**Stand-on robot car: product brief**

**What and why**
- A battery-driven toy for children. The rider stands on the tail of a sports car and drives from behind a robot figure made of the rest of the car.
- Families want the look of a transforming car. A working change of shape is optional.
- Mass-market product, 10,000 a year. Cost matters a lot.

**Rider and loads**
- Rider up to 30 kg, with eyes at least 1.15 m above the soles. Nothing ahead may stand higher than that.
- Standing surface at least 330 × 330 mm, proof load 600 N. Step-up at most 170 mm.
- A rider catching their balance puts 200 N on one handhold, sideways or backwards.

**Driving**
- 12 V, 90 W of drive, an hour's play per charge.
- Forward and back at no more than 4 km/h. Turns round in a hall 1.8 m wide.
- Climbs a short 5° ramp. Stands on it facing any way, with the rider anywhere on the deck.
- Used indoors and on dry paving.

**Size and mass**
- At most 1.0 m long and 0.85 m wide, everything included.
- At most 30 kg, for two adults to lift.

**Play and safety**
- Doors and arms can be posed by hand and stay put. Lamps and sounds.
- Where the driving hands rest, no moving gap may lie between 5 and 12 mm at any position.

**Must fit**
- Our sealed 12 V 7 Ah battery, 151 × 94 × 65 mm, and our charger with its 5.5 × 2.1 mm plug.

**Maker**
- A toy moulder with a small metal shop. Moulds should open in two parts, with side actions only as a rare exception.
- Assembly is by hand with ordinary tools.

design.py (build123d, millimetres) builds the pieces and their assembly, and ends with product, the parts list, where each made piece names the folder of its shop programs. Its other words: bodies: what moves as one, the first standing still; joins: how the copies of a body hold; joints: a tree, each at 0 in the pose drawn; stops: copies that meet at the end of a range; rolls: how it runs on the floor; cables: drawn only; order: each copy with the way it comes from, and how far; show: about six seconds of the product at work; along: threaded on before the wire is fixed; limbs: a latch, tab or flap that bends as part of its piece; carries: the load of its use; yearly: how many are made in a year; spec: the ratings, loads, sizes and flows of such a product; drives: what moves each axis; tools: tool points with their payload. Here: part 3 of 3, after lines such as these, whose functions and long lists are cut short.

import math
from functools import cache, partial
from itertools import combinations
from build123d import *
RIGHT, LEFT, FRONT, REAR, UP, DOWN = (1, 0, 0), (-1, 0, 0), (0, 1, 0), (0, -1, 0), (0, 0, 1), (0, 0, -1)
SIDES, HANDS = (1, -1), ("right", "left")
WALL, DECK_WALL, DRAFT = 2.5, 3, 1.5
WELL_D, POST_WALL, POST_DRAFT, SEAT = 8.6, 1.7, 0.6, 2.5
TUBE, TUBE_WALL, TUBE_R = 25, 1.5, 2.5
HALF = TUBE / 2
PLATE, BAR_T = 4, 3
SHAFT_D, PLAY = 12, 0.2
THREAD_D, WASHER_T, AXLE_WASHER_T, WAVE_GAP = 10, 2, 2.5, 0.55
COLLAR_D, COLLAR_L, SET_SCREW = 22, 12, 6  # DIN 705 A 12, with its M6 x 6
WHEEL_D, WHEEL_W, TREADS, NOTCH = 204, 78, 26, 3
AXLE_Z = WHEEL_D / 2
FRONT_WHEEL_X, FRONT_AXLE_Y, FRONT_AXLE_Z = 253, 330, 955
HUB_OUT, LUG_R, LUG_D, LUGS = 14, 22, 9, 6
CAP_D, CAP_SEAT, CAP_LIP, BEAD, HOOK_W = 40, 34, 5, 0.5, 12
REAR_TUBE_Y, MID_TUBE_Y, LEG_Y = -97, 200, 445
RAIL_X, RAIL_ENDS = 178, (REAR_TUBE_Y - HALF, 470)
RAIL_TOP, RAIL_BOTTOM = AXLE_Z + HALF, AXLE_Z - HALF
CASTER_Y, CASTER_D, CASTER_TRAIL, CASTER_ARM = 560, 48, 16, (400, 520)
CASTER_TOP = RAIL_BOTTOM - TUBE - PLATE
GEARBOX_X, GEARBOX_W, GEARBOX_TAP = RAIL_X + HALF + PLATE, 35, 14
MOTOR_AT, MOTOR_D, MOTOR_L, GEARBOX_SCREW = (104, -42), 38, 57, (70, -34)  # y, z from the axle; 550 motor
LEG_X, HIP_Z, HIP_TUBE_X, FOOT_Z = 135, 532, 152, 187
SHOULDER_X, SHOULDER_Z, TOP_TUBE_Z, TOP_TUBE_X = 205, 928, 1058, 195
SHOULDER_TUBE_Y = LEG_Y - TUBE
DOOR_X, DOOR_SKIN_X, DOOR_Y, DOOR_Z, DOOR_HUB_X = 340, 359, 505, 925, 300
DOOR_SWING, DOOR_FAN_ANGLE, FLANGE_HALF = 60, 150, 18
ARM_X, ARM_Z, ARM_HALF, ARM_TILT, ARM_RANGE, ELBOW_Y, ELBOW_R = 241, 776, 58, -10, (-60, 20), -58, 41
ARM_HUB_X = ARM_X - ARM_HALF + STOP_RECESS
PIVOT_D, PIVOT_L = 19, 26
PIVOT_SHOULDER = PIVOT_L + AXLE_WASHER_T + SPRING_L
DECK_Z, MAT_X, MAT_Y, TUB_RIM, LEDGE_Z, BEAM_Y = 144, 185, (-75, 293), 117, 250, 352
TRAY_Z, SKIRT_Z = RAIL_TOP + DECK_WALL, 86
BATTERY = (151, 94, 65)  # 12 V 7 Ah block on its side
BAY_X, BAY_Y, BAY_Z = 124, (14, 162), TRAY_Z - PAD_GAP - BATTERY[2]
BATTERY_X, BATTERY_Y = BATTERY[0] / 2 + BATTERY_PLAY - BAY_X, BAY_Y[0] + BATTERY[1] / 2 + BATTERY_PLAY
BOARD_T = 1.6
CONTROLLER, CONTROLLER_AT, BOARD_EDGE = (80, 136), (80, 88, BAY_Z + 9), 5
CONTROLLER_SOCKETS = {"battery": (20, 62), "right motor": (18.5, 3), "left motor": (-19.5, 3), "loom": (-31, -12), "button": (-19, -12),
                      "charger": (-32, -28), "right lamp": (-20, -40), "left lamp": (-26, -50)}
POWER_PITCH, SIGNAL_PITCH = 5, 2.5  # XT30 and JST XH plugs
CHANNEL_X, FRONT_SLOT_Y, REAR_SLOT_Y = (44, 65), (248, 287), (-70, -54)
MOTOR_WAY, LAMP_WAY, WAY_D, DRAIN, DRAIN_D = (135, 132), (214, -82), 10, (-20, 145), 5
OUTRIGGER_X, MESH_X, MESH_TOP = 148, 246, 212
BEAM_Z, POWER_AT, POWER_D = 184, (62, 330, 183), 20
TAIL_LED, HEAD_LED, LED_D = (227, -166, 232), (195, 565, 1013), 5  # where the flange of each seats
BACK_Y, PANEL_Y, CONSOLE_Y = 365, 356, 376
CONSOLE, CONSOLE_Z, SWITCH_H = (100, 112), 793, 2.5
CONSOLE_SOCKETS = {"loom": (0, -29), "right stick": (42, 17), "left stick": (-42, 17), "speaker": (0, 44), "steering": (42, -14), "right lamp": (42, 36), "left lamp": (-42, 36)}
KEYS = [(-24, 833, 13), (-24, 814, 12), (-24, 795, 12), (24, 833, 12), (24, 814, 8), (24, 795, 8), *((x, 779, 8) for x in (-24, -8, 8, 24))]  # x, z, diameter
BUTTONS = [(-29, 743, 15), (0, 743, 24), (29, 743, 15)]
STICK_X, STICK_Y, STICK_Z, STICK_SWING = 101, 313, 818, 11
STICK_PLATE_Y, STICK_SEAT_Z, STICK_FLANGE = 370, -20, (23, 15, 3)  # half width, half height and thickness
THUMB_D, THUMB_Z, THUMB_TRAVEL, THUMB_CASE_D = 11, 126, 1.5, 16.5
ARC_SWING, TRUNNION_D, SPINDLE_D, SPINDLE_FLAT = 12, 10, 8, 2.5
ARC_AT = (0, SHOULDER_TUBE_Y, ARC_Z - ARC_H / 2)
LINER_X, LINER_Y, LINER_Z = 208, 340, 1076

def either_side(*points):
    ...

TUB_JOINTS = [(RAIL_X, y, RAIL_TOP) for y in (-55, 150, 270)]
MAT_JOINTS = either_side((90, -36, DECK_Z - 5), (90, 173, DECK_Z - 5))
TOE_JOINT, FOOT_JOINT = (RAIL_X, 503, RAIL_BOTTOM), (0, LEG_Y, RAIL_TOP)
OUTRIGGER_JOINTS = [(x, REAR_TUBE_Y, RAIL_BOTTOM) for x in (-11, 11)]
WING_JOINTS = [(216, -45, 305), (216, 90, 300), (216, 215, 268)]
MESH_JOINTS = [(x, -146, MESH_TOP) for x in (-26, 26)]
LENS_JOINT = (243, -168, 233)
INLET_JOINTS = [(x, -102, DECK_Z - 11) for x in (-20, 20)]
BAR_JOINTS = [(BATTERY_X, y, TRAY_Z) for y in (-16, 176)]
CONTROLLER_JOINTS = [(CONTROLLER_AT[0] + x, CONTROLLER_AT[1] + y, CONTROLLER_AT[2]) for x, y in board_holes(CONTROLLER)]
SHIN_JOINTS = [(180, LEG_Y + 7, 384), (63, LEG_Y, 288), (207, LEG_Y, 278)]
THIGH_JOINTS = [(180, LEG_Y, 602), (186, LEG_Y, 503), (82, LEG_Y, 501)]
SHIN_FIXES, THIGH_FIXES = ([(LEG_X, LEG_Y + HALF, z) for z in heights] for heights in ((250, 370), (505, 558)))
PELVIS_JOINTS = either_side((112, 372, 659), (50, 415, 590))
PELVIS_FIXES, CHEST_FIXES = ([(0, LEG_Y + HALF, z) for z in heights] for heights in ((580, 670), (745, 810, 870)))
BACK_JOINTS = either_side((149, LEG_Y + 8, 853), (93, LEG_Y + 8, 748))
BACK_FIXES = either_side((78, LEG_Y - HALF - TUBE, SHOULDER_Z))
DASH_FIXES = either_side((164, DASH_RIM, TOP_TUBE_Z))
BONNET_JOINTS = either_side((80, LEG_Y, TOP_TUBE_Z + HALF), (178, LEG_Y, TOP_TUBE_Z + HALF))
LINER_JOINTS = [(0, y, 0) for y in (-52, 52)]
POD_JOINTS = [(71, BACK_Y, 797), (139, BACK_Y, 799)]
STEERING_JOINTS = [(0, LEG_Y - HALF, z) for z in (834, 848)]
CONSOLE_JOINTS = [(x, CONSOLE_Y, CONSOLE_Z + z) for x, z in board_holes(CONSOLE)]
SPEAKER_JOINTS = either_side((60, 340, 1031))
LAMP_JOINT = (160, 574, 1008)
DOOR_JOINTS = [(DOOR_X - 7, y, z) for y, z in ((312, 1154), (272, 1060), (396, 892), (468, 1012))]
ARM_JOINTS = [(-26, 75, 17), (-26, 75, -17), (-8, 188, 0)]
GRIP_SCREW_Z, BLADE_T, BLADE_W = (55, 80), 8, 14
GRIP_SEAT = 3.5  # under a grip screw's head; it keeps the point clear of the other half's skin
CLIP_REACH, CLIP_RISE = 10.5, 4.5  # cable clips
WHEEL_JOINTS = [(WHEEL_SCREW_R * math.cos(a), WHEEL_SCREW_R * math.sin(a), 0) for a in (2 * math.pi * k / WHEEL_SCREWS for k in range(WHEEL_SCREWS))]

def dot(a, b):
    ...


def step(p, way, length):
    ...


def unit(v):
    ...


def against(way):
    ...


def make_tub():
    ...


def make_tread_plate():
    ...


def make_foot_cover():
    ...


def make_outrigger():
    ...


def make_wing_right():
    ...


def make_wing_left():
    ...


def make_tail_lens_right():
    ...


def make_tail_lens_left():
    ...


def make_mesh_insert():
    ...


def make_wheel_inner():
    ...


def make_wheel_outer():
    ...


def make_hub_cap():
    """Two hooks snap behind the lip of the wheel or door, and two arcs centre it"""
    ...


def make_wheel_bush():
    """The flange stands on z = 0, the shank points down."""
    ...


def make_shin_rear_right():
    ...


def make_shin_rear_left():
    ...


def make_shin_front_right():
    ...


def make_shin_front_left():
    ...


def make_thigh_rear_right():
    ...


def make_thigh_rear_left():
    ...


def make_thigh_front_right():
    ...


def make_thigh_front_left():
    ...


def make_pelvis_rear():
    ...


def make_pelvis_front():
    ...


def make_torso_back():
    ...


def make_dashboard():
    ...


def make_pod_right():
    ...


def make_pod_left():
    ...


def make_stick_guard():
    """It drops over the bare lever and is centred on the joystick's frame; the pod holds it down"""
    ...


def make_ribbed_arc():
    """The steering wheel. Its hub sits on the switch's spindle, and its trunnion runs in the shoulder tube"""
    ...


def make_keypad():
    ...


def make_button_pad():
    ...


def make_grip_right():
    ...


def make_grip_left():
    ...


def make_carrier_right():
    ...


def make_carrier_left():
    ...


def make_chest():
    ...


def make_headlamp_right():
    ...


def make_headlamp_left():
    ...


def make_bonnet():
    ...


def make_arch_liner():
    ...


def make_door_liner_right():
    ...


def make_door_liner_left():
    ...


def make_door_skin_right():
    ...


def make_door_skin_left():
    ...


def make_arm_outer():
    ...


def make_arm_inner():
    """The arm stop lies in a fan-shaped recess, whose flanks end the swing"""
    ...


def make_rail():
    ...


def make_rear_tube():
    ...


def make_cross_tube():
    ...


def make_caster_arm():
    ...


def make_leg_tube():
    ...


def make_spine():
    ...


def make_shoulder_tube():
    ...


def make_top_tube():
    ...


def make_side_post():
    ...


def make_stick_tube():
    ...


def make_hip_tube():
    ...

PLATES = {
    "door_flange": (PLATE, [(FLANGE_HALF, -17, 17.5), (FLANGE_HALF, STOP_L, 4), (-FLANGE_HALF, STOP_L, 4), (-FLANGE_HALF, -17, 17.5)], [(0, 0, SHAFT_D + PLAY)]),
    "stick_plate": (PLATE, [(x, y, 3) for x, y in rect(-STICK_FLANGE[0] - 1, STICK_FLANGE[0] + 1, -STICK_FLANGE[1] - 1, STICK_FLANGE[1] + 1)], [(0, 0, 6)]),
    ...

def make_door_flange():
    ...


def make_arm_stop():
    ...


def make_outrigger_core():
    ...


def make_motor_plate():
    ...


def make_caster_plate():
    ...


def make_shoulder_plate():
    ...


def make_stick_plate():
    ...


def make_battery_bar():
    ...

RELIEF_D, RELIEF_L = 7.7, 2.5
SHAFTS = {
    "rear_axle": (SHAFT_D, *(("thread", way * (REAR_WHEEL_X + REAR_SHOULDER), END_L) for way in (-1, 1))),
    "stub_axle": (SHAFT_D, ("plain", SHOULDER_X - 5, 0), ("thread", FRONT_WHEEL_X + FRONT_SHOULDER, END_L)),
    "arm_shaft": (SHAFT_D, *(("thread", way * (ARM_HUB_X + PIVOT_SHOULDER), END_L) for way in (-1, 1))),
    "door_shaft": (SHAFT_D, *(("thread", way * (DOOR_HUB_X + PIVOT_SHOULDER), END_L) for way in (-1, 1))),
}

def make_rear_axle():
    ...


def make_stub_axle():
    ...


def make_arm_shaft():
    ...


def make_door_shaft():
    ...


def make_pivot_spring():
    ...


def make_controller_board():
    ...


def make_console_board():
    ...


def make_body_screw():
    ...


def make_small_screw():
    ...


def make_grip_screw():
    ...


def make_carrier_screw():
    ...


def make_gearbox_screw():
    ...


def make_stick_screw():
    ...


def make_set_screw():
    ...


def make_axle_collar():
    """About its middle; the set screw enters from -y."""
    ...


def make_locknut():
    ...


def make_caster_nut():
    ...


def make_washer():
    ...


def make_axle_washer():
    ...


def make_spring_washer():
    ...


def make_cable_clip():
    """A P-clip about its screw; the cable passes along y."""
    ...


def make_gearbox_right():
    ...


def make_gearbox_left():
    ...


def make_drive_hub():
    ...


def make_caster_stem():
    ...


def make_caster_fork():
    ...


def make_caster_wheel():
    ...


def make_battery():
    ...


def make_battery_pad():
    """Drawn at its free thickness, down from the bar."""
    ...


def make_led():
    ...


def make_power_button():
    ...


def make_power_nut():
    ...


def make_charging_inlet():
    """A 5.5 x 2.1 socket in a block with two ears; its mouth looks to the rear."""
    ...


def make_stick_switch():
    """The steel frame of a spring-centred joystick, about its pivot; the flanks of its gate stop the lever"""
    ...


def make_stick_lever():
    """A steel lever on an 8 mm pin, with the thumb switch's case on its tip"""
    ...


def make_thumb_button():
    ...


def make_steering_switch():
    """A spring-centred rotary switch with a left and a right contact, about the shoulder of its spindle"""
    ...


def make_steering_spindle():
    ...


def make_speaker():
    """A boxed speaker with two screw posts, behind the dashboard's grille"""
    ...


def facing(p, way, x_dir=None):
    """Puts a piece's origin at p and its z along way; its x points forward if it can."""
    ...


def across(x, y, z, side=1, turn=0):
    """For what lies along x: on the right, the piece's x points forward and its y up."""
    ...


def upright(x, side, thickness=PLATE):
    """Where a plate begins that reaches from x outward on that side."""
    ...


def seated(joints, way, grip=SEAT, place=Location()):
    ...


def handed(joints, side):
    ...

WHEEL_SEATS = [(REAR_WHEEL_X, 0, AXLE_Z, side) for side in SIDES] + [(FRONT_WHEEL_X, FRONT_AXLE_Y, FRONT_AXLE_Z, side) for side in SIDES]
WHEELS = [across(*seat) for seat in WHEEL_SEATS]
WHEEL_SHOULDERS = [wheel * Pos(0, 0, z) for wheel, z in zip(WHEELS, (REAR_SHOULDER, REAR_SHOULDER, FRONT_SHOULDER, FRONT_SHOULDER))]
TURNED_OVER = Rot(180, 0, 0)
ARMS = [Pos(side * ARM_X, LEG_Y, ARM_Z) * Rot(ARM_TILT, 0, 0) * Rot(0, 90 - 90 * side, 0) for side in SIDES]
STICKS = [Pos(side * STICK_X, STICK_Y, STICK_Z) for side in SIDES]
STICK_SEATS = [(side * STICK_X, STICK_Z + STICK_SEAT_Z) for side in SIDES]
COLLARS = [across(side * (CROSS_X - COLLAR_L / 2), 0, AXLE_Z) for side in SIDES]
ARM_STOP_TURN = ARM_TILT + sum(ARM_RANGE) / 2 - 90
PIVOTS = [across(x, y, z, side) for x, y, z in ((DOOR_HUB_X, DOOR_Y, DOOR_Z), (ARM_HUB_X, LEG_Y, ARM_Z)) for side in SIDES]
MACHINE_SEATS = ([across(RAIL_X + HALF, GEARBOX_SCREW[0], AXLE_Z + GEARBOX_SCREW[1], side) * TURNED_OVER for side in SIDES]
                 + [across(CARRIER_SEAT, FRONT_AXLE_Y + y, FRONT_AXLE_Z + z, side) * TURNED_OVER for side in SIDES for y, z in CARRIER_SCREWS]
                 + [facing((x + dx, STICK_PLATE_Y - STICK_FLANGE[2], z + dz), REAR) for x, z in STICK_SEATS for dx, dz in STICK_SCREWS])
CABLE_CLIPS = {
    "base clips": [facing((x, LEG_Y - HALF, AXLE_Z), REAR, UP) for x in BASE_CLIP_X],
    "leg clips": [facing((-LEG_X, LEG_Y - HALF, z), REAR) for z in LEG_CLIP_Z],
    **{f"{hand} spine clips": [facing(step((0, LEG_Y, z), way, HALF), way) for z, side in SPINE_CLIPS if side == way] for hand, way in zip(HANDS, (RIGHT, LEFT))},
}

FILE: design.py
BODY_SCREWS = {
    "tub": seated(either_side(*TUB_JOINTS), UP, DECK_WALL),
    "tread plate": seated(MAT_JOINTS, UP),
    "toes": seated(either_side(TOE_JOINT), UP),
    "foot cover": seated([FOOT_JOINT], DOWN, TUBE_WALL),
    "outriggers": seated(either_side(*((OUTRIGGER_X + x, y, z) for x, y, z in OUTRIGGER_JOINTS)), DOWN),
    "inlet": seated(INLET_JOINTS, DOWN),
    "battery bar": seated(BAR_JOINTS, UP, PLATES["battery_bar"][0]),
    "wings": seated(either_side(*WING_JOINTS), DOWN),
    "pelvis front": seated(PELVIS_FIXES, FRONT),
    "pelvis": seated(PELVIS_JOINTS, FRONT),
    "chest": seated(CHEST_FIXES, FRONT),
    "back to frame": seated(BACK_FIXES, REAR),
    "back to chest": seated(BACK_JOINTS, REAR),
    "dashboard": seated(DASH_FIXES, REAR),
    "bonnet": seated(BONNET_JOINTS, DOWN, TUBE_WALL),
    "liners": seated(either_side(*((LINER_X + x, LINER_Y + y, LINER_Z) for x, y, _ in LINER_JOINTS)), DOWN),
    "lamps": seated(either_side(LAMP_JOINT), REAR),
    "speaker": seated(SPEAKER_JOINTS, REAR),
    "steering": seated(STEERING_JOINTS, REAR),
    "pods": seated(either_side(*POD_JOINTS), FRONT),
    **{name: [place * Pos(0, 0, SEAT) for place in places] for name, places in CABLE_CLIPS.items()},
    **{f"wheel {k}": seated(WHEEL_JOINTS, DOWN, place=wheel) for k, wheel in enumerate(WHEELS, 1)},
}
for side, hand, arm in zip(SIDES, HANDS, ARMS):
    BODY_SCREWS |= {
        f"{hand} lens": seated(handed([LENS_JOINT], side), DOWN),
        f"{hand} mesh": seated([(side * MESH_X + x, y, z) for x, y, z in MESH_JOINTS], DOWN),
        f"{hand} shin front": seated(handed(SHIN_FIXES, side), FRONT),
        f"{hand} shin rear": seated(handed(SHIN_JOINTS, side), REAR),
        f"{hand} thigh front": seated(handed(THIGH_FIXES, side), FRONT),
        f"{hand} thigh rear": seated(handed(THIGH_JOINTS, side), REAR),
        f"{hand} door": seated(handed(DOOR_JOINTS, side), (-side, 0, 0)),
        f"{hand} arm": seated(ARM_JOINTS, RIGHT, place=arm),
    }
SMALL_SCREWS = {"controller": seated(CONTROLLER_JOINTS, UP, BOARD_T), "console": seated(CONSOLE_JOINTS, FRONT, BOARD_T)}


def copies(piece, places):
    return [place * piece for place in places]


if __name__ == "__main__":
    assembly = Compound(children=[
        *copies(make_rail(), [facing((side * RAIL_X, 0, AXLE_Z), FRONT) for side in SIDES]),  # Rail
        across(0, REAR_TUBE_Y, AXLE_Z) * make_rear_tube(),  # Rear tube-1
        *copies(make_cross_tube(), [across(0, y, AXLE_Z) for y in (MID_TUBE_Y, LEG_Y)]),  # Cross tube
        *copies(make_caster_arm(), [facing((side * RAIL_X, 0, AXLE_Z - TUBE), FRONT) for side in SIDES]),  # Caster arm
        *copies(make_caster_plate(), [Pos(side * RAIL_X, CASTER_Y, CASTER_TOP) for side in SIDES]),  # Caster plate
        *copies(make_motor_plate(), [across(upright(RAIL_X + HALF, side), 0, AXLE_Z) for side in SIDES]),  # Motor plate
        *copies(make_outrigger_core(), [across(side * OUTRIGGER_X - PLATE / 2, 0, 0) for side in SIDES]),  # Outrigger core
        *copies(make_leg_tube(), [Pos(side * LEG_X, LEG_Y, 0) for side in SIDES]),  # Leg tube
        Pos(0, LEG_Y, 0) * make_spine(),  # Spine-1
        across(0, LEG_Y, HIP_Z) * make_hip_tube(),  # Hip tube-1
        across(0, SHOULDER_TUBE_Y, SHOULDER_Z) * make_shoulder_tube(),  # Shoulder tube-1
        across(0, LEG_Y, TOP_TUBE_Z) * make_top_tube(),  # Top tube-1
        *copies(make_shoulder_plate(), [across(upright(SHOULDER_X, side), FRONT_AXLE_Y, FRONT_AXLE_Z) for side in SIDES]),  # Shoulder plate
        *copies(make_stub_axle(), [across(0, FRONT_AXLE_Y, FRONT_AXLE_Z, side) for side in SIDES]),  # Stub axle
        across(0, LEG_Y, ARM_Z) * make_arm_shaft(),  # Arm shaft-1
        *copies(make_arm_stop(), [across(upright(ARM_HUB_X - PLATE, side), LEG_Y, ARM_Z, turn=ARM_STOP_TURN) for side in SIDES]),  # Arm stop
        *copies(make_side_post(), [Pos(x, LEG_Y, 0) for x, _ in STICK_SEATS]),  # Side post
        *copies(make_stick_tube(), [facing((x, 0, z), FRONT) for x, z in STICK_SEATS]),  # Stick tube
        *copies(make_stick_plate(), [facing((x, STICK_PLATE_Y + PLATE, z), REAR) for x, z in STICK_SEATS]),  # Stick plate
        across(0, DOOR_Y, DOOR_Z) * make_door_shaft(),  # Door shaft-1
        *copies(make_door_flange(), [across(upright(DOOR_HUB_X - PLATE, side), DOOR_Y, DOOR_Z, turn=DOOR_FAN_ANGLE + DOOR_SWING / 2 - 90) for side in SIDES]),  # Door flange
        across(0, 0, AXLE_Z) * make_rear_axle(),  # Rear axle-1
        *copies(make_axle_collar(), COLLARS),  # Axle collar
        *copies(make_set_screw(), [collar * facing((0, -SHAFT_D / 2 - SET_SCREW, 0), REAR) for collar in COLLARS]),  # Set screw
        across(GEARBOX_X, 0, AXLE_Z) * make_gearbox_right(),  # Gearbox right-1
        across(GEARBOX_X, 0, AXLE_Z, -1) * make_gearbox_left(),  # Gearbox left-1
        *copies(make_drive_hub(), [across(GEARBOX_X, 0, AXLE_Z, side) for side in SIDES]),  # Drive hub
        *copies(make_spring_washer(), MACHINE_SEATS),  # Spring washer
        *copies(make_gearbox_screw(), [seat * Pos(0, 0, WAVE_GAP) for seat in MACHINE_SEATS[:2]]),  # Gearbox screw
        *copies(make_wheel_inner(), [wheel * TURNED_OVER for wheel in WHEELS]),  # Wheel inner
        *copies(make_wheel_outer(), WHEELS),  # Wheel outer
        *copies(make_hub_cap(), WHEELS + [across(DOOR_SKIN_X - CAP_SEAT, DOOR_Y, DOOR_Z, side) for side in SIDES]),  # Hub cap
        *copies(make_wheel_bush(), [wheel * seat for wheel in WHEELS for seat in (Pos(0, 0, HUB_OUT), TURNED_OVER * Pos(0, 0, WHEEL_W / 2))]),  # Wheel bush
        *copies(make_axle_washer(), [across(SHOULDER_X + PLATE + 0.3, FRONT_AXLE_Y, FRONT_AXLE_Z, side) for side in SIDES]),  # Axle washer
        *copies(make_washer(), WHEEL_SHOULDERS + [pivot * Pos(0, 0, PIVOT_SHOULDER) for pivot in PIVOTS]),  # Washer
        *copies(make_axle_washer(), [pivot * Pos(0, 0, PIVOT_L) for pivot in PIVOTS]),  # Axle washer
        *copies(make_pivot_spring(), [pivot * Pos(0, 0, PIVOT_L + AXLE_WASHER_T) for pivot in PIVOTS]),  # Pivot spring
        *copies(make_locknut(), [shoulder * Pos(0, 0, WASHER_T) for shoulder in WHEEL_SHOULDERS]),  # Locknut
        *copies(make_locknut(), [pivot * Pos(0, 0, PIVOT_SHOULDER + WASHER_T) for pivot in PIVOTS]),  # Locknut
        *copies(make_caster_stem(), [Pos(side * RAIL_X, CASTER_Y, CASTER_TOP) for side in SIDES]),  # Caster stem
        *copies(make_caster_fork(), [Pos(side * RAIL_X, CASTER_Y, CASTER_TOP) for side in SIDES]),  # Caster fork

        *copies(make_caster_wheel(), [across(RAIL_X, CASTER_Y - CASTER_TRAIL, CASTER_D / 2, side) for side in SIDES]),  # Caster wheel
        *copies(make_caster_nut(), [Pos(side * RAIL_X, CASTER_Y, CASTER_TOP + PLATE) for side in SIDES]),  # Caster nut
        make_tub(),  # Tub-1
        make_tread_plate(),  # Tread plate-1
        make_foot_cover(),  # Foot cover-1
        *copies(make_outrigger(), [Pos(side * OUTRIGGER_X, 0, 0) for side in SIDES]),  # Outrigger
        make_wing_right(),  # Wing right-1
        make_wing_left(),  # Wing left-1
        make_tail_lens_right(),  # Tail lens right-1
        make_tail_lens_left(),  # Tail lens left-1
        *copies(make_led(), [facing(step(p, DOWN, 1), UP, RIGHT) for p in either_side(TAIL_LED)]),  # Tail LED
        *copies(make_mesh_insert(), [Pos(side * MESH_X, 0, 0) for side in SIDES]),  # Mesh insert
        Pos(BATTERY_X, BATTERY_Y, BAY_Z) * make_battery(),  # Battery-1
        Pos(BATTERY_X, 0, TRAY_Z) * make_battery_bar(),  # Battery bar-1
        Pos(BATTERY_X, BATTERY_Y, TRAY_Z) * make_battery_pad(),  # Battery pad-1
        Pos(*CONTROLLER_AT) * make_controller_board(),  # Controller board-1
        Pos(*POWER_AT) * make_power_button(),  # Power button-1
        Pos(*POWER_AT[:2], BEAM_Z - DECK_WALL - 3) * make_power_nut(),  # Power button nut-1
        make_charging_inlet(),  # Charging inlet-1
        make_shin_rear_right(),  # Shin rear right-1
        make_shin_rear_left(),  # Shin rear left-1
        make_shin_front_right(),  # Shin front right-1
        make_shin_front_left(),  # Shin front left-1
        make_thigh_rear_right(),  # Thigh rear right-1
        make_thigh_rear_left(),  # Thigh rear left-1
        make_thigh_front_right(),  # Thigh front right-1
        make_thigh_front_left(),  # Thigh front left-1
        make_pelvis_rear(),  # Pelvis rear-1
        make_pelvis_front(),  # Pelvis front-1
        make_torso_back(),  # Torso back-1
        make_dashboard(),  # Dashboard-1
        make_chest(),  # Chest-1
        make_headlamp_right(),  # Headlamp right-1
        make_headlamp_left(),  # Headlamp left-1
        *copies(make_led(), [facing(step(p, REAR, 1), FRONT) for p in either_side(HEAD_LED)]),  # Headlamp LED
        make_bonnet(),  # Bonnet-1
        *copies(make_arch_liner(), [Pos(side * LINER_X, LINER_Y, LINER_Z) for side in SIDES]),  # Arch liner
        make_carrier_right(),  # Wheel carrier right-1
        make_carrier_left(),  # Wheel carrier left-1
        *copies(make_carrier_screw(), [seat * Pos(0, 0, WAVE_GAP) for seat in MACHINE_SEATS[2:6]]),  # Carrier screw
        make_pod_right(),  # Stick pod right-1
        make_pod_left(),  # Stick pod left-1
        *copies(make_stick_switch(), STICKS),  # Stick switch
        *copies(make_stick_lever(), STICKS),  # Stick lever
        *copies(make_thumb_button(), STICKS),  # Thumb button
        *copies(make_stick_screw(), [seat * Pos(0, 0, WAVE_GAP) for seat in MACHINE_SEATS[6:]]),  # Stick screw
        *copies(make_stick_guard(), STICKS),  # Stick guard
        *copies(make_grip_right(), STICKS),  # Grip right half
        *copies(make_grip_left(), STICKS),  # Grip left half
        *copies(make_grip_screw(), [screw for stick in STICKS for screw in seated([(BLADE_T / 2, 0, z) for z in GRIP_SCREW_Z], RIGHT, GRIP_SEAT, stick)]),  # Grip screw
        Pos(*ARC_AT) * make_ribbed_arc(),  # Ribbed arc-1
        Pos(*ARC_AT) * make_steering_switch(),  # Steering switch-1
        Pos(*ARC_AT) * make_steering_spindle(),  # Steering spindle-1
        make_keypad(),  # Keypad-1
        make_button_pad(),  # Button pad-1
        facing((0, CONSOLE_Y + BOARD_T, CONSOLE_Z), REAR) * make_console_board(),  # Console board-1
        make_speaker(),  # Speaker-1
        make_door_liner_right(),  # Door liner right-1
        make_door_liner_left(),  # Door liner left-1
        make_door_skin_right(),  # Door skin right-1
        make_door_skin_left(),  # Door skin left-1
        *copies(make_arm_inner(), ARMS),  # Arm inner
        *copies(make_arm_outer(), ARMS),  # Arm outer
        *copies(make_cable_clip(), [place for group in CABLE_CLIPS.values() for place in group]),  # Cable clip
        *copies(make_body_screw(), [place for group in BODY_SCREWS.values() for place in group]),  # Body screw
        *copies(make_small_screw(), [place for group in SMALL_SCREWS.values() for place in group]),  # Small screw
    ])


# ---------------------------------------------------------------- product
def each(name, *numbers):
    return [f"{name}-{n}" for n in numbers or (1,)]


def two(*names):
    return [copy for name in names for copy in each(name, 1, 2)]


def one(*names):
    return [f"{name}-1" for name in names]


def left_and_right(*names):
    return one(*(f"{name} {hand}" for name in names for hand in HANDS))


def screws(*groups):
    """The copies of the tapping screws in these groups."""
    return [f"{name}-{n}" for name, table in (("Body screw", BODY_SCREWS), ("Small screw", SMALL_SCREWS))
            for n, group in enumerate((group for group, places in table.items() for _ in places), 1) if group in groups]


def made(material, finish, *names):
    return {name: {"folder": name.lower().replace(" ", "_"), "material": material, "finish": finish} for name in names}


def handed_pieces(*names):
    return [f"{name} {hand}" for name in names for hand in HANDS]


def bought(name, material, finish, grams, *threads):
    return {"bought": name, "material": material, "finish": finish, "grams": grams, **({"threads": list(threads)} if threads else {})}


def thread(male, d, pitch, start, end):
    return {"male": male, "d": d, "pitch": pitch, "from": list(start), "to": list(end)}


GREY, SILVER, BLACK = "#8b8d8c plastic", "#b9bbbd plastic", "#1e1f21 plastic"
GEARMOTOR = "ride-on gearbox with 550 motor, 12 V 45 W, 140:1, 85 rpm, for a 12 mm axle"
CASTER = "swivel caster 48 mm, 50 kg, M8 stem"
STICK = "heavy-duty single-axis joystick 12 V 1 A, steel lever and frame for 400 N, spring-centred, 11 degrees each way, forward and reverse contacts, wired thumb button"
STEERING = "rotary switch 12 V 1 A, spring-centred, left and right contacts, 8 mm D-spindle"
PIECES = {
    **made("PP", GREY, "Tub", "Foot cover"),
    **made("PP", BLACK, "Tread plate", "Outrigger", "Mesh insert", "Wheel inner", "Wheel outer", "Hub cap", "Torso back", "Dashboard", "Arch liner", "Stick guard",
           *handed_pieces("Stick pod", "Wheel carrier", "Door liner")),
    **made("ABS", GREY, "Pelvis rear", "Pelvis front", "Arm inner", "Arm outer", *handed_pieces("Shin rear", "Shin front", "Thigh rear", "Thigh front")),
    **made("ABS", SILVER, "Bonnet", "Chest", "Ribbed arc", "Grip right half", "Grip left half", *handed_pieces("Wing", "Door skin")),
    **made("PC", "#d0101c plastic", *handed_pieces("Tail lens")),
    **made("PC", "clear", *handed_pieces("Headlamp")),
    **made("silicone", "#c4c6c8 rubber", "Keypad"),
    **made("silicone", "#3a3b3d rubber", "Button pad"),
    **made("acetal (POM)", "white plastic", "Wheel bush"),
    **made("mild steel S235", "black paint", "Rail", "Rear tube", "Cross tube", "Caster arm", "Caster plate", "Motor plate", "Outrigger core", "Leg tube", "Spine", "Hip tube",
           "Shoulder tube", "Top tube", "Shoulder plate", "Side post", "Stick tube", "Stick plate", "Arm stop", "Door flange"),
    **made("structural steel S355", "black paint", "Stub axle", "Arm shaft", "Door shaft"),
    **made("mild steel S235", "zinc steel", "Battery bar"),
    **made("steel C45", "zinc steel", "Rear axle"),
    **made("spring steel", "blackened steel", "Pivot spring"),
    **made("FR4", "green", "Controller board", "Console board"),
    **{name: {"bought": size} for name, size in {
        "Body screw": "TAPPING 3.9x13", "Small screw": "TAPPING 2.9x9.5", "Grip screw": "TAPPING 3.9x19", "Carrier screw": "ISO7045 M4x35", "Gearbox screw": "ISO7045 M4x16",
        "Locknut": "ISO7040 M10", "Caster nut": "ISO7040 M8", "Washer": "ISO7089 M10", "Axle washer": "ISO7089 M12",
        "Stick screw": "ISO7045 M4x10", "Set screw": "ISO4026 M6x6", "Spring washer": "DIN137 M4"}.items()},
    "Headlamp LED": {"bought": "LED 5", "finish": "clear"},
    "Tail LED": {"bought": "LED 5", "finish": "#d0101c plastic"},
    **{f"Gearbox {hand}": bought(GEARMOTOR, "PP", "black plastic", 520, thread(False, 4, 0.7, *((GEARBOX_SCREW[0], side * GEARBOX_SCREW[1], z) for z in (0, GEARBOX_TAP))))
       for side, hand in zip(SIDES, HANDS)},
    "Axle collar": bought("shaft collar DIN 705 A 12", "mild steel S235", "zinc steel", 24, thread(False, SET_SCREW, 1, (0, -COLLAR_D / 2, 0), (0, -SHAFT_D / 2, 0))),
    "Drive hub": bought(GEARMOTOR, "PA6", "white plastic", 45),
    "Caster stem": bought(CASTER, "mild steel S235", "zinc steel", 30, thread(True, 8, 1.25, (0, 0, 1), (0, 0, 16))),
    "Caster fork": bought(CASTER, "mild steel S235", "zinc steel", 60),
    "Caster wheel": bought(CASTER, "PA6", "black plastic", 35),
    "Stick switch": bought(STICK, "mild steel S235", "zinc steel", 200),
    "Stick lever": bought(STICK, "steel C45", "zinc steel", 105),
    "Thumb button": bought(STICK, "ABS", SILVER, 1),
    "Steering switch": bought(STEERING, "PA6-GF30", "black plastic", 20),
    "Steering spindle": bought(STEERING, "zinc", "zinc steel", 18),
    "Battery pad": bought("self-adhesive foam strip 18 x 6, 60 long", "foam", "black rubber", 1),
    "Battery": bought("sealed lead-acid battery 12 V 7 Ah, 151 x 65 x 94", "ABS", "black plastic", 2100),
    "Power button": bought("latching push switch 12 V 3 A, 20 mm", "PA6", "#d8281e plastic", 9, thread(True, POWER_D, 1, (0, 0, 0), (0, 0, -16))),
    "Power button nut": bought("panel nut M20x1", "PA6", "black plastic", 1, thread(False, POWER_D, 1, (0, 0, 0), (0, 0, 3))),
    "Charging inlet": bought("DC socket 5.5 x 2.1, 12 V 2 A, with two ears", "PA6", "black plastic", 10),
    "Cable clip": bought("P-clip for a 6 mm cable", "PA6", "black plastic", 1),
    "Speaker": bought("boxed speaker 8 ohm 2 W", "ABS", "black plastic", 70),
}
for name in ("Rear axle", "Stub axle", "Arm shaft", "Door shaft"):
    _, *ends = SHAFTS[PIECES[name]["folder"]]
    PIECES[name]["threads"] = [thread(True, THREAD_D, 1.5, (0, 0, z + way * RELIEF_L), (0, 0, z + way * length)) for (kind, z, length), way in zip(ends, (-1, 1)) if kind == "thread"]

WHEEL_NAMES = ["right wheel", "left wheel", "right front wheel", "left front wheel"]
BODIES = {
    "base": one("Tub"),
    **{name: [*each("Wheel inner", k), *each("Wheel outer", k), *each("Hub cap", k), *each("Wheel bush", 2 * k - 1, 2 * k), *screws(f"wheel {k}"), *each("Drive hub", k) * (k < 3)]
       for k, name in enumerate(WHEEL_NAMES, 1)},
    "steering wheel": one("Ribbed arc", "Steering spindle"),
}


def hinge(name, on, moves, at, axis=RIGHT, **more):
    return {"name": name, "type": "hinge", "on": on, "moves": moves, "at": list(at), "axis": list(axis), **more}


# Springs inside the bought switches bring sticks, thumb buttons and steering wheel back when the hand lets go
JOINTS = [*(hinge(name, "base", name, (side * x, y, z), LEFT) for name, (x, y, z, side) in zip(WHEEL_NAMES, WHEEL_SEATS)),
          hinge("steering", "base", "steering wheel", ARC_AT, UP, range=[-ARC_SWING, ARC_SWING], holds_by="hand")]
STOPPED_BY = {"steering": one("Steering spindle", "Steering switch")}
for k, (side, hand) in enumerate(zip(SIDES, HANDS), 1):
    BODIES |= {
        f"{hand} caster": each("Caster fork", k),
        f"{hand} caster wheel": each("Caster wheel", k),
        f"{hand} door": [f"Door liner {hand}-1", f"Door skin {hand}-1", f"Hub cap-{k + 4}", *screws(f"{hand} door")],
        f"{hand} arm": [f"Arm inner-{k}", f"Arm outer-{k}", *screws(f"{hand} arm")],
        f"{hand} stick": [f"Stick lever-{k}", f"Grip right half-{k}", f"Grip left half-{k}", *each("Grip screw", 2 * k - 1, 2 * k)],
        f"{hand} thumb button": each("Thumb button", k),
    }
    JOINTS += [
        hinge(f"{hand} caster", "base", f"{hand} caster", (side * RAIL_X, CASTER_Y, CASTER_TOP), UP),
        hinge(f"{hand} caster wheel", f"{hand} caster", f"{hand} caster wheel", (side * RAIL_X, CASTER_Y - CASTER_TRAIL, CASTER_D / 2), LEFT),
        hinge(f"{hand} door", "base", f"{hand} door", (side * DOOR_HUB_X, DOOR_Y, DOOR_Z), range=[0, DOOR_SWING], holds_by=[f"Axle washer-{k + 2}", f"Door liner {hand}-1"]),
        hinge(f"{hand} arm", "base", f"{hand} arm", (side * ARM_HUB_X, LEG_Y, ARM_Z), range=list(ARM_RANGE), holds_by=[f"Axle washer-{k + 4}", f"Arm inner-{k}"]),
        hinge(f"{hand} stick", "base", f"{hand} stick", (side * STICK_X, STICK_Y, STICK_Z), LEFT, range=[-STICK_SWING, STICK_SWING], holds_by="hand"),
        {"name": f"{hand} thumb", "type": "slide", "on": f"{hand} stick", "moves": f"{hand} thumb button", "at": [side * STICK_X, STICK_Y, STICK_Z + THUMB_Z],
         "axis": list(DOWN), "range": [0, THUMB_TRAVEL], "holds_by": "hand"},
    ]
    STOPPED_BY |= {f"{hand} door": [f"Door liner {hand}-1", f"Door flange-{k}"], f"{hand} arm": [f"Arm inner-{k}", f"Arm stop-{k}"],
                   f"{hand} stick": [f"Stick lever-{k}", f"Stick switch-{k}"], f"{hand} thumb": [f"Thumb button-{k}", f"Stick lever-{k}"]}
STOPS = [{"joint": joint["name"], "at": end, "between": STOPPED_BY[joint["name"]]} for joint in JOINTS for end in joint.get("range", ())]

# MIG fillet welds
WELDS = [(copy, "Spine-1") for copy in one("Hip tube", "Shoulder tube", "Top tube", "Arm shaft")]
for k in (1, 2):
    WELDS += [*((copy, f"Rail-{k}") for copy in ("Rear tube-1", *two("Cross tube"), f"Caster arm-{k}", f"Motor plate-{k}")),
              (f"Caster plate-{k}", f"Caster arm-{k}"), (f"Outrigger core-{k}", "Rear tube-1"), (f"Leg tube-{k}", "Cross tube-2"), ("Hip tube-1", f"Leg tube-{k}"),
              *((copy, f"Side post-{k}") for copy in ("Shoulder tube-1", "Arm shaft-1", f"Stick tube-{k}")), (f"Stick plate-{k}", f"Stick tube-{k}"),
              *((copy, f"Shoulder plate-{k}") for copy in ("Shoulder tube-1", f"Stub axle-{k}", "Door shaft-1")), (f"Arm stop-{k}", "Arm shaft-1"), (f"Door flange-{k}", "Door shaft-1")]
# Every bush is also trapped by its flange, between its seat and the washer or drive hub beside it
PRESSED = [(f"Wheel bush-{2 * k - n}", f"{half}-{k}") for k in (1, 2, 3, 4) for n, half in enumerate(("Wheel inner", "Wheel outer"))]
SNAPPED = zip(each("Hub cap", 1, 2, 3, 4, 5, 6), each("Wheel outer", 1, 2, 3, 4) + left_and_right("Door skin"))
# The LEDs are set in hot melt; the pad has its own adhesive
GLUED = [*zip(two("Tail LED"), left_and_right("Wing")), *((led_copy, "Chest-1") for led_copy in two("Headlamp LED")), ("Battery pad-1", "Battery bar-1")]


def put(names, way=None, travel=60):
    return {"put": [names] if isinstance(names, str) else names, **({"from": list(way), "travel": travel} if way else {})}


def led(names, *moves):
    """A step along several straight moves, from the piece's place outward."""
    return {**put(names), "path": [list(move) for move in moves]}


def outboard(right, left, travel=60):
    return [put(right, RIGHT, travel), put(left, LEFT, travel)]


def group(name, *steps):
    return {"group": name, "steps": list(steps)}


def ends(name, first=1, travel=60):
    """A right and a left copy, each from its own side."""
    return outboard(f"{name}-{first}", f"{name}-{first + 1}", travel)


def wheel_steps(k):
    out = (WHEEL_SEATS[k - 1][3], 0, 0)
    return [group(f"wheel {k}", put(f"Wheel outer-{k}"), put(f"Wheel bush-{2 * k - 1}", out), put(f"Wheel inner-{k}", against(out)),
                  put([f"Wheel bush-{2 * k}", *screws(f"wheel {k}")], against(out))),
            *(put(name, out, 120) for name in (f"@wheel {k}", f"Washer-{k}", f"Locknut-{k}", f"Hub cap-{k}"))]


def side_steps(steps):
    """The same steps on the right and on the left; steps takes the copy's number, the hand and the way outboard."""
    return [s for k, (side, hand) in enumerate(zip(SIDES, HANDS), 1) for s in steps(k, hand, (side, 0, 0))]


def armour_steps(limb, rise=0):
    """The rear shell leaves its tube straight back; rise then lifts a heel over the tub."""
    return side_steps(lambda k, hand, out: [put(f"{limb} front {hand}-1", FRONT, 150), put(screws(f"{hand} {limb.lower()} front"), FRONT, 150),
                                            led(f"{limb} rear {hand}-1", (0, -20, 0), (0, -130, rise)), put(screws(f"{hand} {limb.lower()} rear"), REAR, 150)])


def pivot_steps(k, out):
    """What presses a door (k = 1, 2) or an arm (k = 3, 4) on its steel face."""
    return [put(name, out, 80) for name in (f"Axle washer-{k + 2}", f"Pivot spring-{k}", f"Washer-{k + 4}", f"Locknut-{k + 4}")]


ORDER = [
    # The frame is welded and coated whole
    put("Rail-1"), put(["Rear tube-1", *two("Cross tube")], LEFT), put("Rail-2", LEFT), put(two("Caster arm", "Outrigger core"), DOWN), put(two("Caster plate"), DOWN), *ends("Motor plate"),
    group("figure frame", put("Spine-1"), put(one("Hip tube", "Arm shaft"), RIGHT, 280), *ends("Side post", travel=180), *ends("Arm stop", travel=90), *ends("Leg tube"),
          put(["Shoulder tube-1", *two("Stick tube")], REAR), put(two("Stick plate"), REAR), put("Top tube-1", UP),
          *ends("Shoulder plate"), *ends("Stub axle"), put("Door shaft-1", RIGHT, 600), *ends("Door flange", travel=90)),
    put("@figure frame", UP),
    # The loom is laid on the bare frame, and the clips are wrapped round it
    put(each("Cable clip", 1, 2, 3, 4), REAR, 20), put(screws("base clips", "leg clips"), REAR, 20),
    *outboard("Cable clip-5", each("Cable clip", 6, 7), 20), *outboard(screws("right spine clips"), screws("left spine clips"), 20),
    # Running gear and deck
    put(two("Axle collar"), DOWN), put("Rear axle-1", RIGHT, 560), put(two("Set screw"), DOWN, 20),
    *side_steps(lambda k, hand, out: [
        put([f"Caster stem-{k}", f"Caster fork-{k}", f"Caster wheel-{k}"], DOWN), put(f"Caster nut-{k}", UP),
        put([f"Gearbox {hand}-1", f"Drive hub-{k}"], out, 140), put(f"Spring washer-{k}", against(out), 20), put(f"Gearbox screw-{k}", against(out), 20),
        group(f"{hand} wing", put(f"Wing {hand}-1"), put(f"Tail lens {hand}-1", UP), put([f"Tail LED-{k}", *screws(f"{hand} lens")], DOWN),
              put(f"Mesh insert-{k}", DOWN, 120), put(screws(f"{hand} mesh"), DOWN, 120))]),
    put(two("Outrigger"), REAR, 230), put(screws("outriggers"), DOWN),
    led("Foot cover-1", (0, 0, 1), (0, 300, 0)), put(screws("toes"), UP), put(screws("foot cover"), DOWN),
    group("tub", put("Tub-1"), put("Charging inlet-1", DOWN), put(screws("inlet"), DOWN), put(one("Power button", "Controller board"), UP, 120), put("Power button nut-1", DOWN, 100),
          put(screws("controller"), UP, 100), put(["@right wing", "@left wing"], UP, 250), put(screws("wings"), DOWN, 200)),
    led("@tub", (0, 0, 120), (0, -600, 0)), put(screws("tub"), UP), *wheel_steps(1), *wheel_steps(2),
    # Legs and pelvis
    *armour_steps("Shin", 220), *armour_steps("Thigh"),
    put("Pelvis front-1", FRONT, 100), put(screws("pelvis front"), FRONT, 80), put("Pelvis rear-1", REAR, 200), put(screws("pelvis"), FRONT, 150),
    # Torso; all leads are plugged into the console from the front, before the chest closes it
    group("bonnet", put("Bonnet-1"), put(two("Arch liner"), DOWN), put(screws("liners"), DOWN)), put("@bonnet", UP, 120), put(screws("bonnet"), DOWN, 40),
    *side_steps(lambda k, hand, out: [led(f"Wheel carrier {hand}-1", step((0, 0, 0), out, -10), (0, -200, 0)),
                                     put(each("Spring washer", 2 * k + 1, 2 * k + 2), against(out)), put(each("Carrier screw", 2 * k - 1, 2 * k), against(out))]),
    group("steering", put(one("Steering switch", "Steering spindle")), put("Ribbed arc-1", UP)), led("@steering", (0, 0, -6), (0, -120, 0)), put(screws("steering"), REAR),
    group("console", put("Torso back-1"), put(one("Keypad", "Button pad"), FRONT, 120), put("Console board-1", FRONT, 120), put(screws("console"), FRONT, 120)),
    put("@console", REAR, 200), put(screws("back to frame"), REAR, 120),
    *side_steps(lambda k, hand, out: [
        group(f"{hand} stick", put([f"Stick switch-{k}", f"Stick lever-{k}", f"Thumb button-{k}"]), put(f"Stick guard-{k}", UP, 140),
              put(f"Grip left half-{k}", LEFT), put(f"Grip right half-{k}", RIGHT), put(each("Grip screw", 2 * k - 1, 2 * k), RIGHT))]),
    put(["@right stick", "@left stick"], REAR), put(each("Spring washer", *range(7, 15)), REAR, 100), put(each("Stick screw", *range(1, 9)), REAR, 100),
    # A pod slides on along its own top, under the guard's dome and over its lugs
    led(left_and_right("Stick pod"), (0, -120, -120 * math.tan(math.radians(DRAFT)))), put(screws("pods"), FRONT, 120),
    group("dashboard", put("Dashboard-1"), put("Speaker-1", FRONT, 120), put(screws("speaker"), REAR)), put("@dashboard", REAR, 200), put(screws("dashboard"), REAR, 80),
    group("chest", put("Chest-1"), put(left_and_right("Headlamp"), FRONT), put([*two("Headlamp LED"), *screws("lamps")], REAR, 150)),
    put("@chest", FRONT, 200), put(screws("chest"), FRONT, 100), put(screws("back to chest"), REAR, 120),
    *ends("Axle washer", travel=100), *wheel_steps(3), *wheel_steps(4),
    # Arms and doors
    *side_steps(lambda k, hand, out: [
        put(f"Arm inner-{k}", out, 80), *pivot_steps(k + 2, out), put(f"Arm outer-{k}", out, 80), put(screws(f"{hand} arm"), out, 100),
        group(f"{hand} door", put(f"Door skin {hand}-1"), put(f"Door liner {hand}-1", against(out)), put(screws(f"{hand} door"), against(out))),
        put(f"@{hand} door", out, 80), *pivot_steps(k, out), put(f"Hub cap-{k + 4}", out, 80)]),
    # The controller's sockets stay open until every lead is in; the battery comes last
    put("Battery-1", UP, 120), group("battery bar", put("Battery bar-1"), put("Battery pad-1", DOWN)), put("@battery bar", UP), put(screws("battery bar"), UP),
    put("Tread plate-1", UP), put(screws("tread plate"), UP),
]


def lead(d, colour, *corners):
    """A cable round these corners, bent to 3.5 diameters. None crosses a joint."""
    runs, through = [unit(step(q, p, -1)) for p, q in zip(corners, corners[1:])], []
    for p, a, b in zip(corners, runs[:1] + runs, runs + runs[-1:]):
        reach = 3.5 * d * math.tan(math.acos(min(dot(a, b), 1)) / 2)
        through += [["base", list(step(p, a, -reach)), list(a)], ["base", list(step(p, b, reach)), list(b)]] if reach > 0.01 else [["base", list(p), list(a)]]
    return {"d": d, "finish": f"{colour} plastic", "through": through}


def twin(d, start, route, end, beside=(0.4, 0.4, 0.4)):
    """A red and a black wire side by side. start and end: the middle of two terminals, from there to one of them, and the straight stretch off it."""
    def off(terminals, s):
        middle, half, stretch = terminals
        return [step(middle, half, s), step(step(middle, half, s), stretch, 1)]

    return [lead(d, colour, *off(start, s), *(step(p, beside, s * d) for p in route), *off(end, s)[::-1]) for s, colour in zip(SIDES, ("red", "black"))]


def controller_socket(name, rise, pitch=SIGNAL_PITCH):
    """The pitch runs from the black wire's pin to the red one's."""
    return step(CONTROLLER_AT, (*CONTROLLER_SOCKETS[name], BOARD_T), 1), (pitch / 2, 0, 0), (0, 0, rise)


def console_socket(name):
    x, z = CONSOLE_SOCKETS[name]
    return (x, CONSOLE_Y + BOARD_T, CONSOLE_Z + z), (0, 0, -SIGNAL_PITCH / 2) if x else (-SIGNAL_PITCH / 2, 0, 0), (0, 22, 0)


def plugged(socket):
    middle, _, stretch = socket
    return middle, step(middle, stretch, 1)


def led_legs(seat, side, back):
    return step(handed([seat], side)[0], back, 5), (SIGNAL_PITCH / 2, 0, 0), step((0, 0, 0), back, 8)


def motor_wires(side, hand):
    """Out of the bay under the tread plate, and down through the tray onto the motor's tabs."""
    (x, y), over = MOTOR_WAY, TRAY_Z + 12
    tabs = (side * (GEARBOX_X - MOTOR_L - 4.5), MOTOR_AT[0], AXLE_Z + MOTOR_AT[1] + 0.4), (0, -13 * side, 0), (0, 0, 16)
    route = [(20, y, 107)] * (side < 0) + [(side * 112, y, 107), (side * 112, y, over), (side * x, y, over), (side * x, y, 102)]
    return twin(2.6, controller_socket(f"{hand} motor", 48, POWER_PITCH), route, tabs, (0.4, -0.6, 0) if side > 0 else (0, 0.6, 0))


def rearward(name, top):
    """From a socket along the channel, under the tray's rear wall and up into the sill."""
    x, slot, wall = CONTROLLER_AT[0] + CONTROLLER_SOCKETS[name][0], sum(REAR_SLOT_Y) / 2, LAMP_WAY[1]
    return [(x, slot, ON_TRAY), (x, slot, 107), (x, wall, 107), (x, wall, top)]


def tail_wires(side, hand, top):
    (x, y), over = LAMP_WAY, LEDGE_Z + 7
    route = [*rearward(f"{hand} lamp", top), (side * x, y, top), (side * x, y, over), (side * x, -122, over), (side * TAIL_LED[0], -122, TAIL_LED[2] - 13)]
    return twin(1.2, controller_socket(f"{hand} lamp", TO_TRAY, -SIGNAL_PITCH), route, led_legs(TAIL_LED, side, DOWN))


def up_spine(side, ahead):
    """Past the steering wheel and through a clip."""
    return [(side * SPINE_LEAD_X, SPINE_LEAD_Y + ahead, z) for z in (880, 995)]


# Electrics
# 12 V rail: battery, 2.5 mm2 pair, XT30 plug, 25 A blade fuse on the controller. The charging inlet feeds it through a diode (1 A).
# Switched 12 V, 0.4 A: through the power button, which is the stop button: without it all relays drop, and their rest contacts cut off, short and brake the motors.
# 5 V, 0.5 A: regulator on the controller, for both boards and the four LEDs (20 mA each); the console makes 3.3 V from it.
# Each wheel motor (3 A, 10 A peak, 15 A stalled) has a channel of its own, an XT30 plug and a 1.5 mm2 pair. There are no brakes to feed and no encoders.
# A channel: a 10 A self-resetting breaker; two 15 A relays for the direction; a pulsed 2.4 mOhm transistor (0.3 W at 10 A) with a 15 A freewheel diode;
# a pulsed brake transistor across the motor; a shunt.
# The firmware has to ramp each wheel by itself, up over 2 s and down over 1 s, throw relays only at rest, hold each current to 10 A and cut it after 3 s there,
# and slow the inner wheel while the steering wheel is turned; it is not part of this design
# Loom up the left leg, four cores (5 V, ground, serial both ways). To the console: each stick four cores (forward, reverse, thumb button for the sounds, ground),
# the steering switch three, speaker and headlamps a pair each. The tail lamps have a pair each from the controller.
# Each lead ends in the keyed plug of its socket, or in an insulated tab receptacle or sleeve; these are not drawn
BATTERY_TABS = (BATTERY_X + BATTERY[0] / 2 - 19.6, BATTERY_Y + BATTERY[1] / 2 + 7, BAY_Z + BATTERY[2] / 2 + 0.4), (0, 0, BATTERY[2] / 2 - 16), (0, 26, 0)
ON_TRAY, UNDER_TRAY = TRAY_Z + 3.5, RAIL_TOP - 5
TO_TRAY = ON_TRAY - CONTROLLER_AT[2] - BOARD_T
LOOM_X, BUTTON_X = (CONTROLLER_AT[0] + CONTROLLER_SOCKETS[name][0] for name in ("loom", "button"))
LOOM_Y, LEG_LEAD_X, SPINE_LEAD_X, SPINE_LEAD_Y, OVER_HIP = LEG_Y - HALF - CLIP_RISE, CLIP_REACH - LEG_X, HALF + CLIP_RISE, LEG_Y + CLIP_REACH, HIP_Z + 15
CABLES = [
    *twin(3.2, controller_socket("battery", 32, -POWER_PITCH), [(85, 134, 95)], BATTERY_TABS, (-0.7, 0.7, 0)),
    *(wire for side, hand, top in zip(SIDES, HANDS, (136, 140)) for wire in (*motor_wires(side, hand), *tail_wires(side, hand, top))),
    *twin(1.8, controller_socket("button", TO_TRAY), [(BUTTON_X, 252, ON_TRAY), (BUTTON_X, 280, UNDER_TRAY), (*POWER_AT[:2], UNDER_TRAY)],
          (step(POWER_AT, DOWN, 23), (2.5, 0, 0), (0, 0, -20)), (0.7, 0, 0)),
    *twin(1.8, controller_socket("charger", TO_TRAY), rearward("charger", 131), ((0, INLET_JOINTS[0][1] + 6, 131), (3, 0, 0), (0, 10, 0))),
    lead(6, "black", *plugged(controller_socket("loom", TO_TRAY)), (LOOM_X, 254, ON_TRAY), (LOOM_X, 282, UNDER_TRAY), (LOOM_X, LOOM_Y, AXLE_Z + CLIP_REACH),
         (LEG_LEAD_X, LOOM_Y, AXLE_Z + CLIP_REACH), (LEG_LEAD_X, LOOM_Y, OVER_HIP), (-88, LEG_Y, OVER_HIP), (-34, LEG_Y, OVER_HIP),
         *((-SPINE_LEAD_X, SPINE_LEAD_Y, z) for z in (610, 735)), (-24, 420, 764), *plugged(console_socket("loom"))[::-1]),
    *(lead(4, "black", (side * STICK_X, STICK_Y + 16, STICK_Z + 1), (side * STICK_X, 400, STICK_Z + 1), *plugged(console_socket(f"{hand} stick"))[::-1]) for side, hand in zip(SIDES, HANDS)),
    lead(3.5, "black", (12, ARC_AT[1], ARC_AT[2] - 12), (32, ARC_AT[1], ARC_AT[2] - 12), (32, ARC_AT[1], 810), *plugged(console_socket("steering"))[::-1]),
    *twin(1.2, console_socket("speaker"), [(-24, 440, 837), *up_spine(-1, -1.4), (-SPINE_LEAD_X, 424, 1015)], ((0, SPEAKER_JOINTS[0][1] + 36, SPEAKER_JOINTS[0][2]), (3, 0, 0), (0, 23, 0)), (0.6, 0, 0)),
    *(wire for side, hand in zip(SIDES, HANDS)
      for wire in twin(1.2, console_socket(f"{hand} lamp"), [(side * 42, 450, 829), *up_spine(side, 1.4)], led_legs(HEAD_LED, side, REAR), (0.6, 0, 0.6))),
]

product = {
    "name": "Stand-on robot car",
    "yearly": 10000,
    "pieces": PIECES,
    "bodies": BODIES,
    "joins": [[a, b, kind] for kind, pairs in (("weld", WELDS), ("press", PRESSED), ("snap", SNAPPED), ("glue", GLUED)) for a, b in pairs],
    "joints": JOINTS,
    "stops": STOPS,
    "limbs": [{"name": f"key {k}", "of": f"{mat}-1", "box": [[x - d / 2, PANEL_Y - 4, z - d / 2], [x + d / 2, CONSOLE_Y - 2, z + d / 2]],
               "at": [x, PANEL_Y + WALL + 0.6, z + 20], "axis": list(RIGHT), "range": [0, 3.5]}
              for k, (mat, (x, z, d)) in enumerate([*(("Keypad", key) for key in KEYS), *(("Button pad", key) for key in BUTTONS)], 1)],
    "drives": [{"joint": f"{hand} wheel", "by": [f"Gearbox {hand}-1", f"Drive hub-{k}"], "rated": 3, "peak": 9, "speed": 510} for k, hand in enumerate(HANDS, 1)],
    "tools": [{"on": "Tread plate-1", "at": [0, sum(MAT_Y) / 2, DECK_Z], "payload_kg": 30}],
    "rolls": {"along": list(FRONT), "wheels": [*([f"{hand} wheel", f"Wheel outer-{k}", f"Wheel inner-{k}"] for k, hand in enumerate(HANDS, 1)),
                                               *([f"{hand} caster wheel", f"Caster wheel-{k}"] for k, hand in enumerate(HANDS, 1))]},
    "cables": CABLES,
    "order": ORDER,
    "show": [{"light": True, "move": {"right thumb": THUMB_TRAVEL, "left thumb": THUMB_TRAVEL}, "seconds": 0.4},
             {"move": {"right thumb": 0, "left thumb": 0, "right stick": STICK_SWING, "left stick": STICK_SWING, "roll": 600}, "seconds": 1.6},
             {"move": {"right stick": 0, "left stick": 0, "steering": ARC_SWING, "right arm": ARM_RANGE[0], "left arm": ARM_RANGE[1], "right door": DOOR_SWING, "left door": DOOR_SWING}, "seconds": 1.3},
             {"move": {"steering": -ARC_SWING, "right arm": 0, "left arm": 0, "right door": 0, "left door": 0, "right front wheel": 360, "left front wheel": 360}, "seconds": 1.3},
             {"move": {"steering": 0, "right stick": -STICK_SWING, "left stick": -STICK_SWING, "roll": 0}, "seconds": 1.6},
             {"move": {"right stick": 0, "left stick": 0}, "seconds": 0.3}],
    "carries": [{"on": one("Tread plate"), "newtons": 600}],
    "spec": {"grams": 24300, "volts": 12, "watts": 90, "run_hours": 1,  # the mass is an estimate
             # A rider who catches their balance on one grip
             "loads": [{"on": "Stick lever-1", "newtons": 200, "way": list(way), "at": [STICK_X, STICK_Y, STICK_Z + 70]} for way in (RIGHT, REAR)]},
}
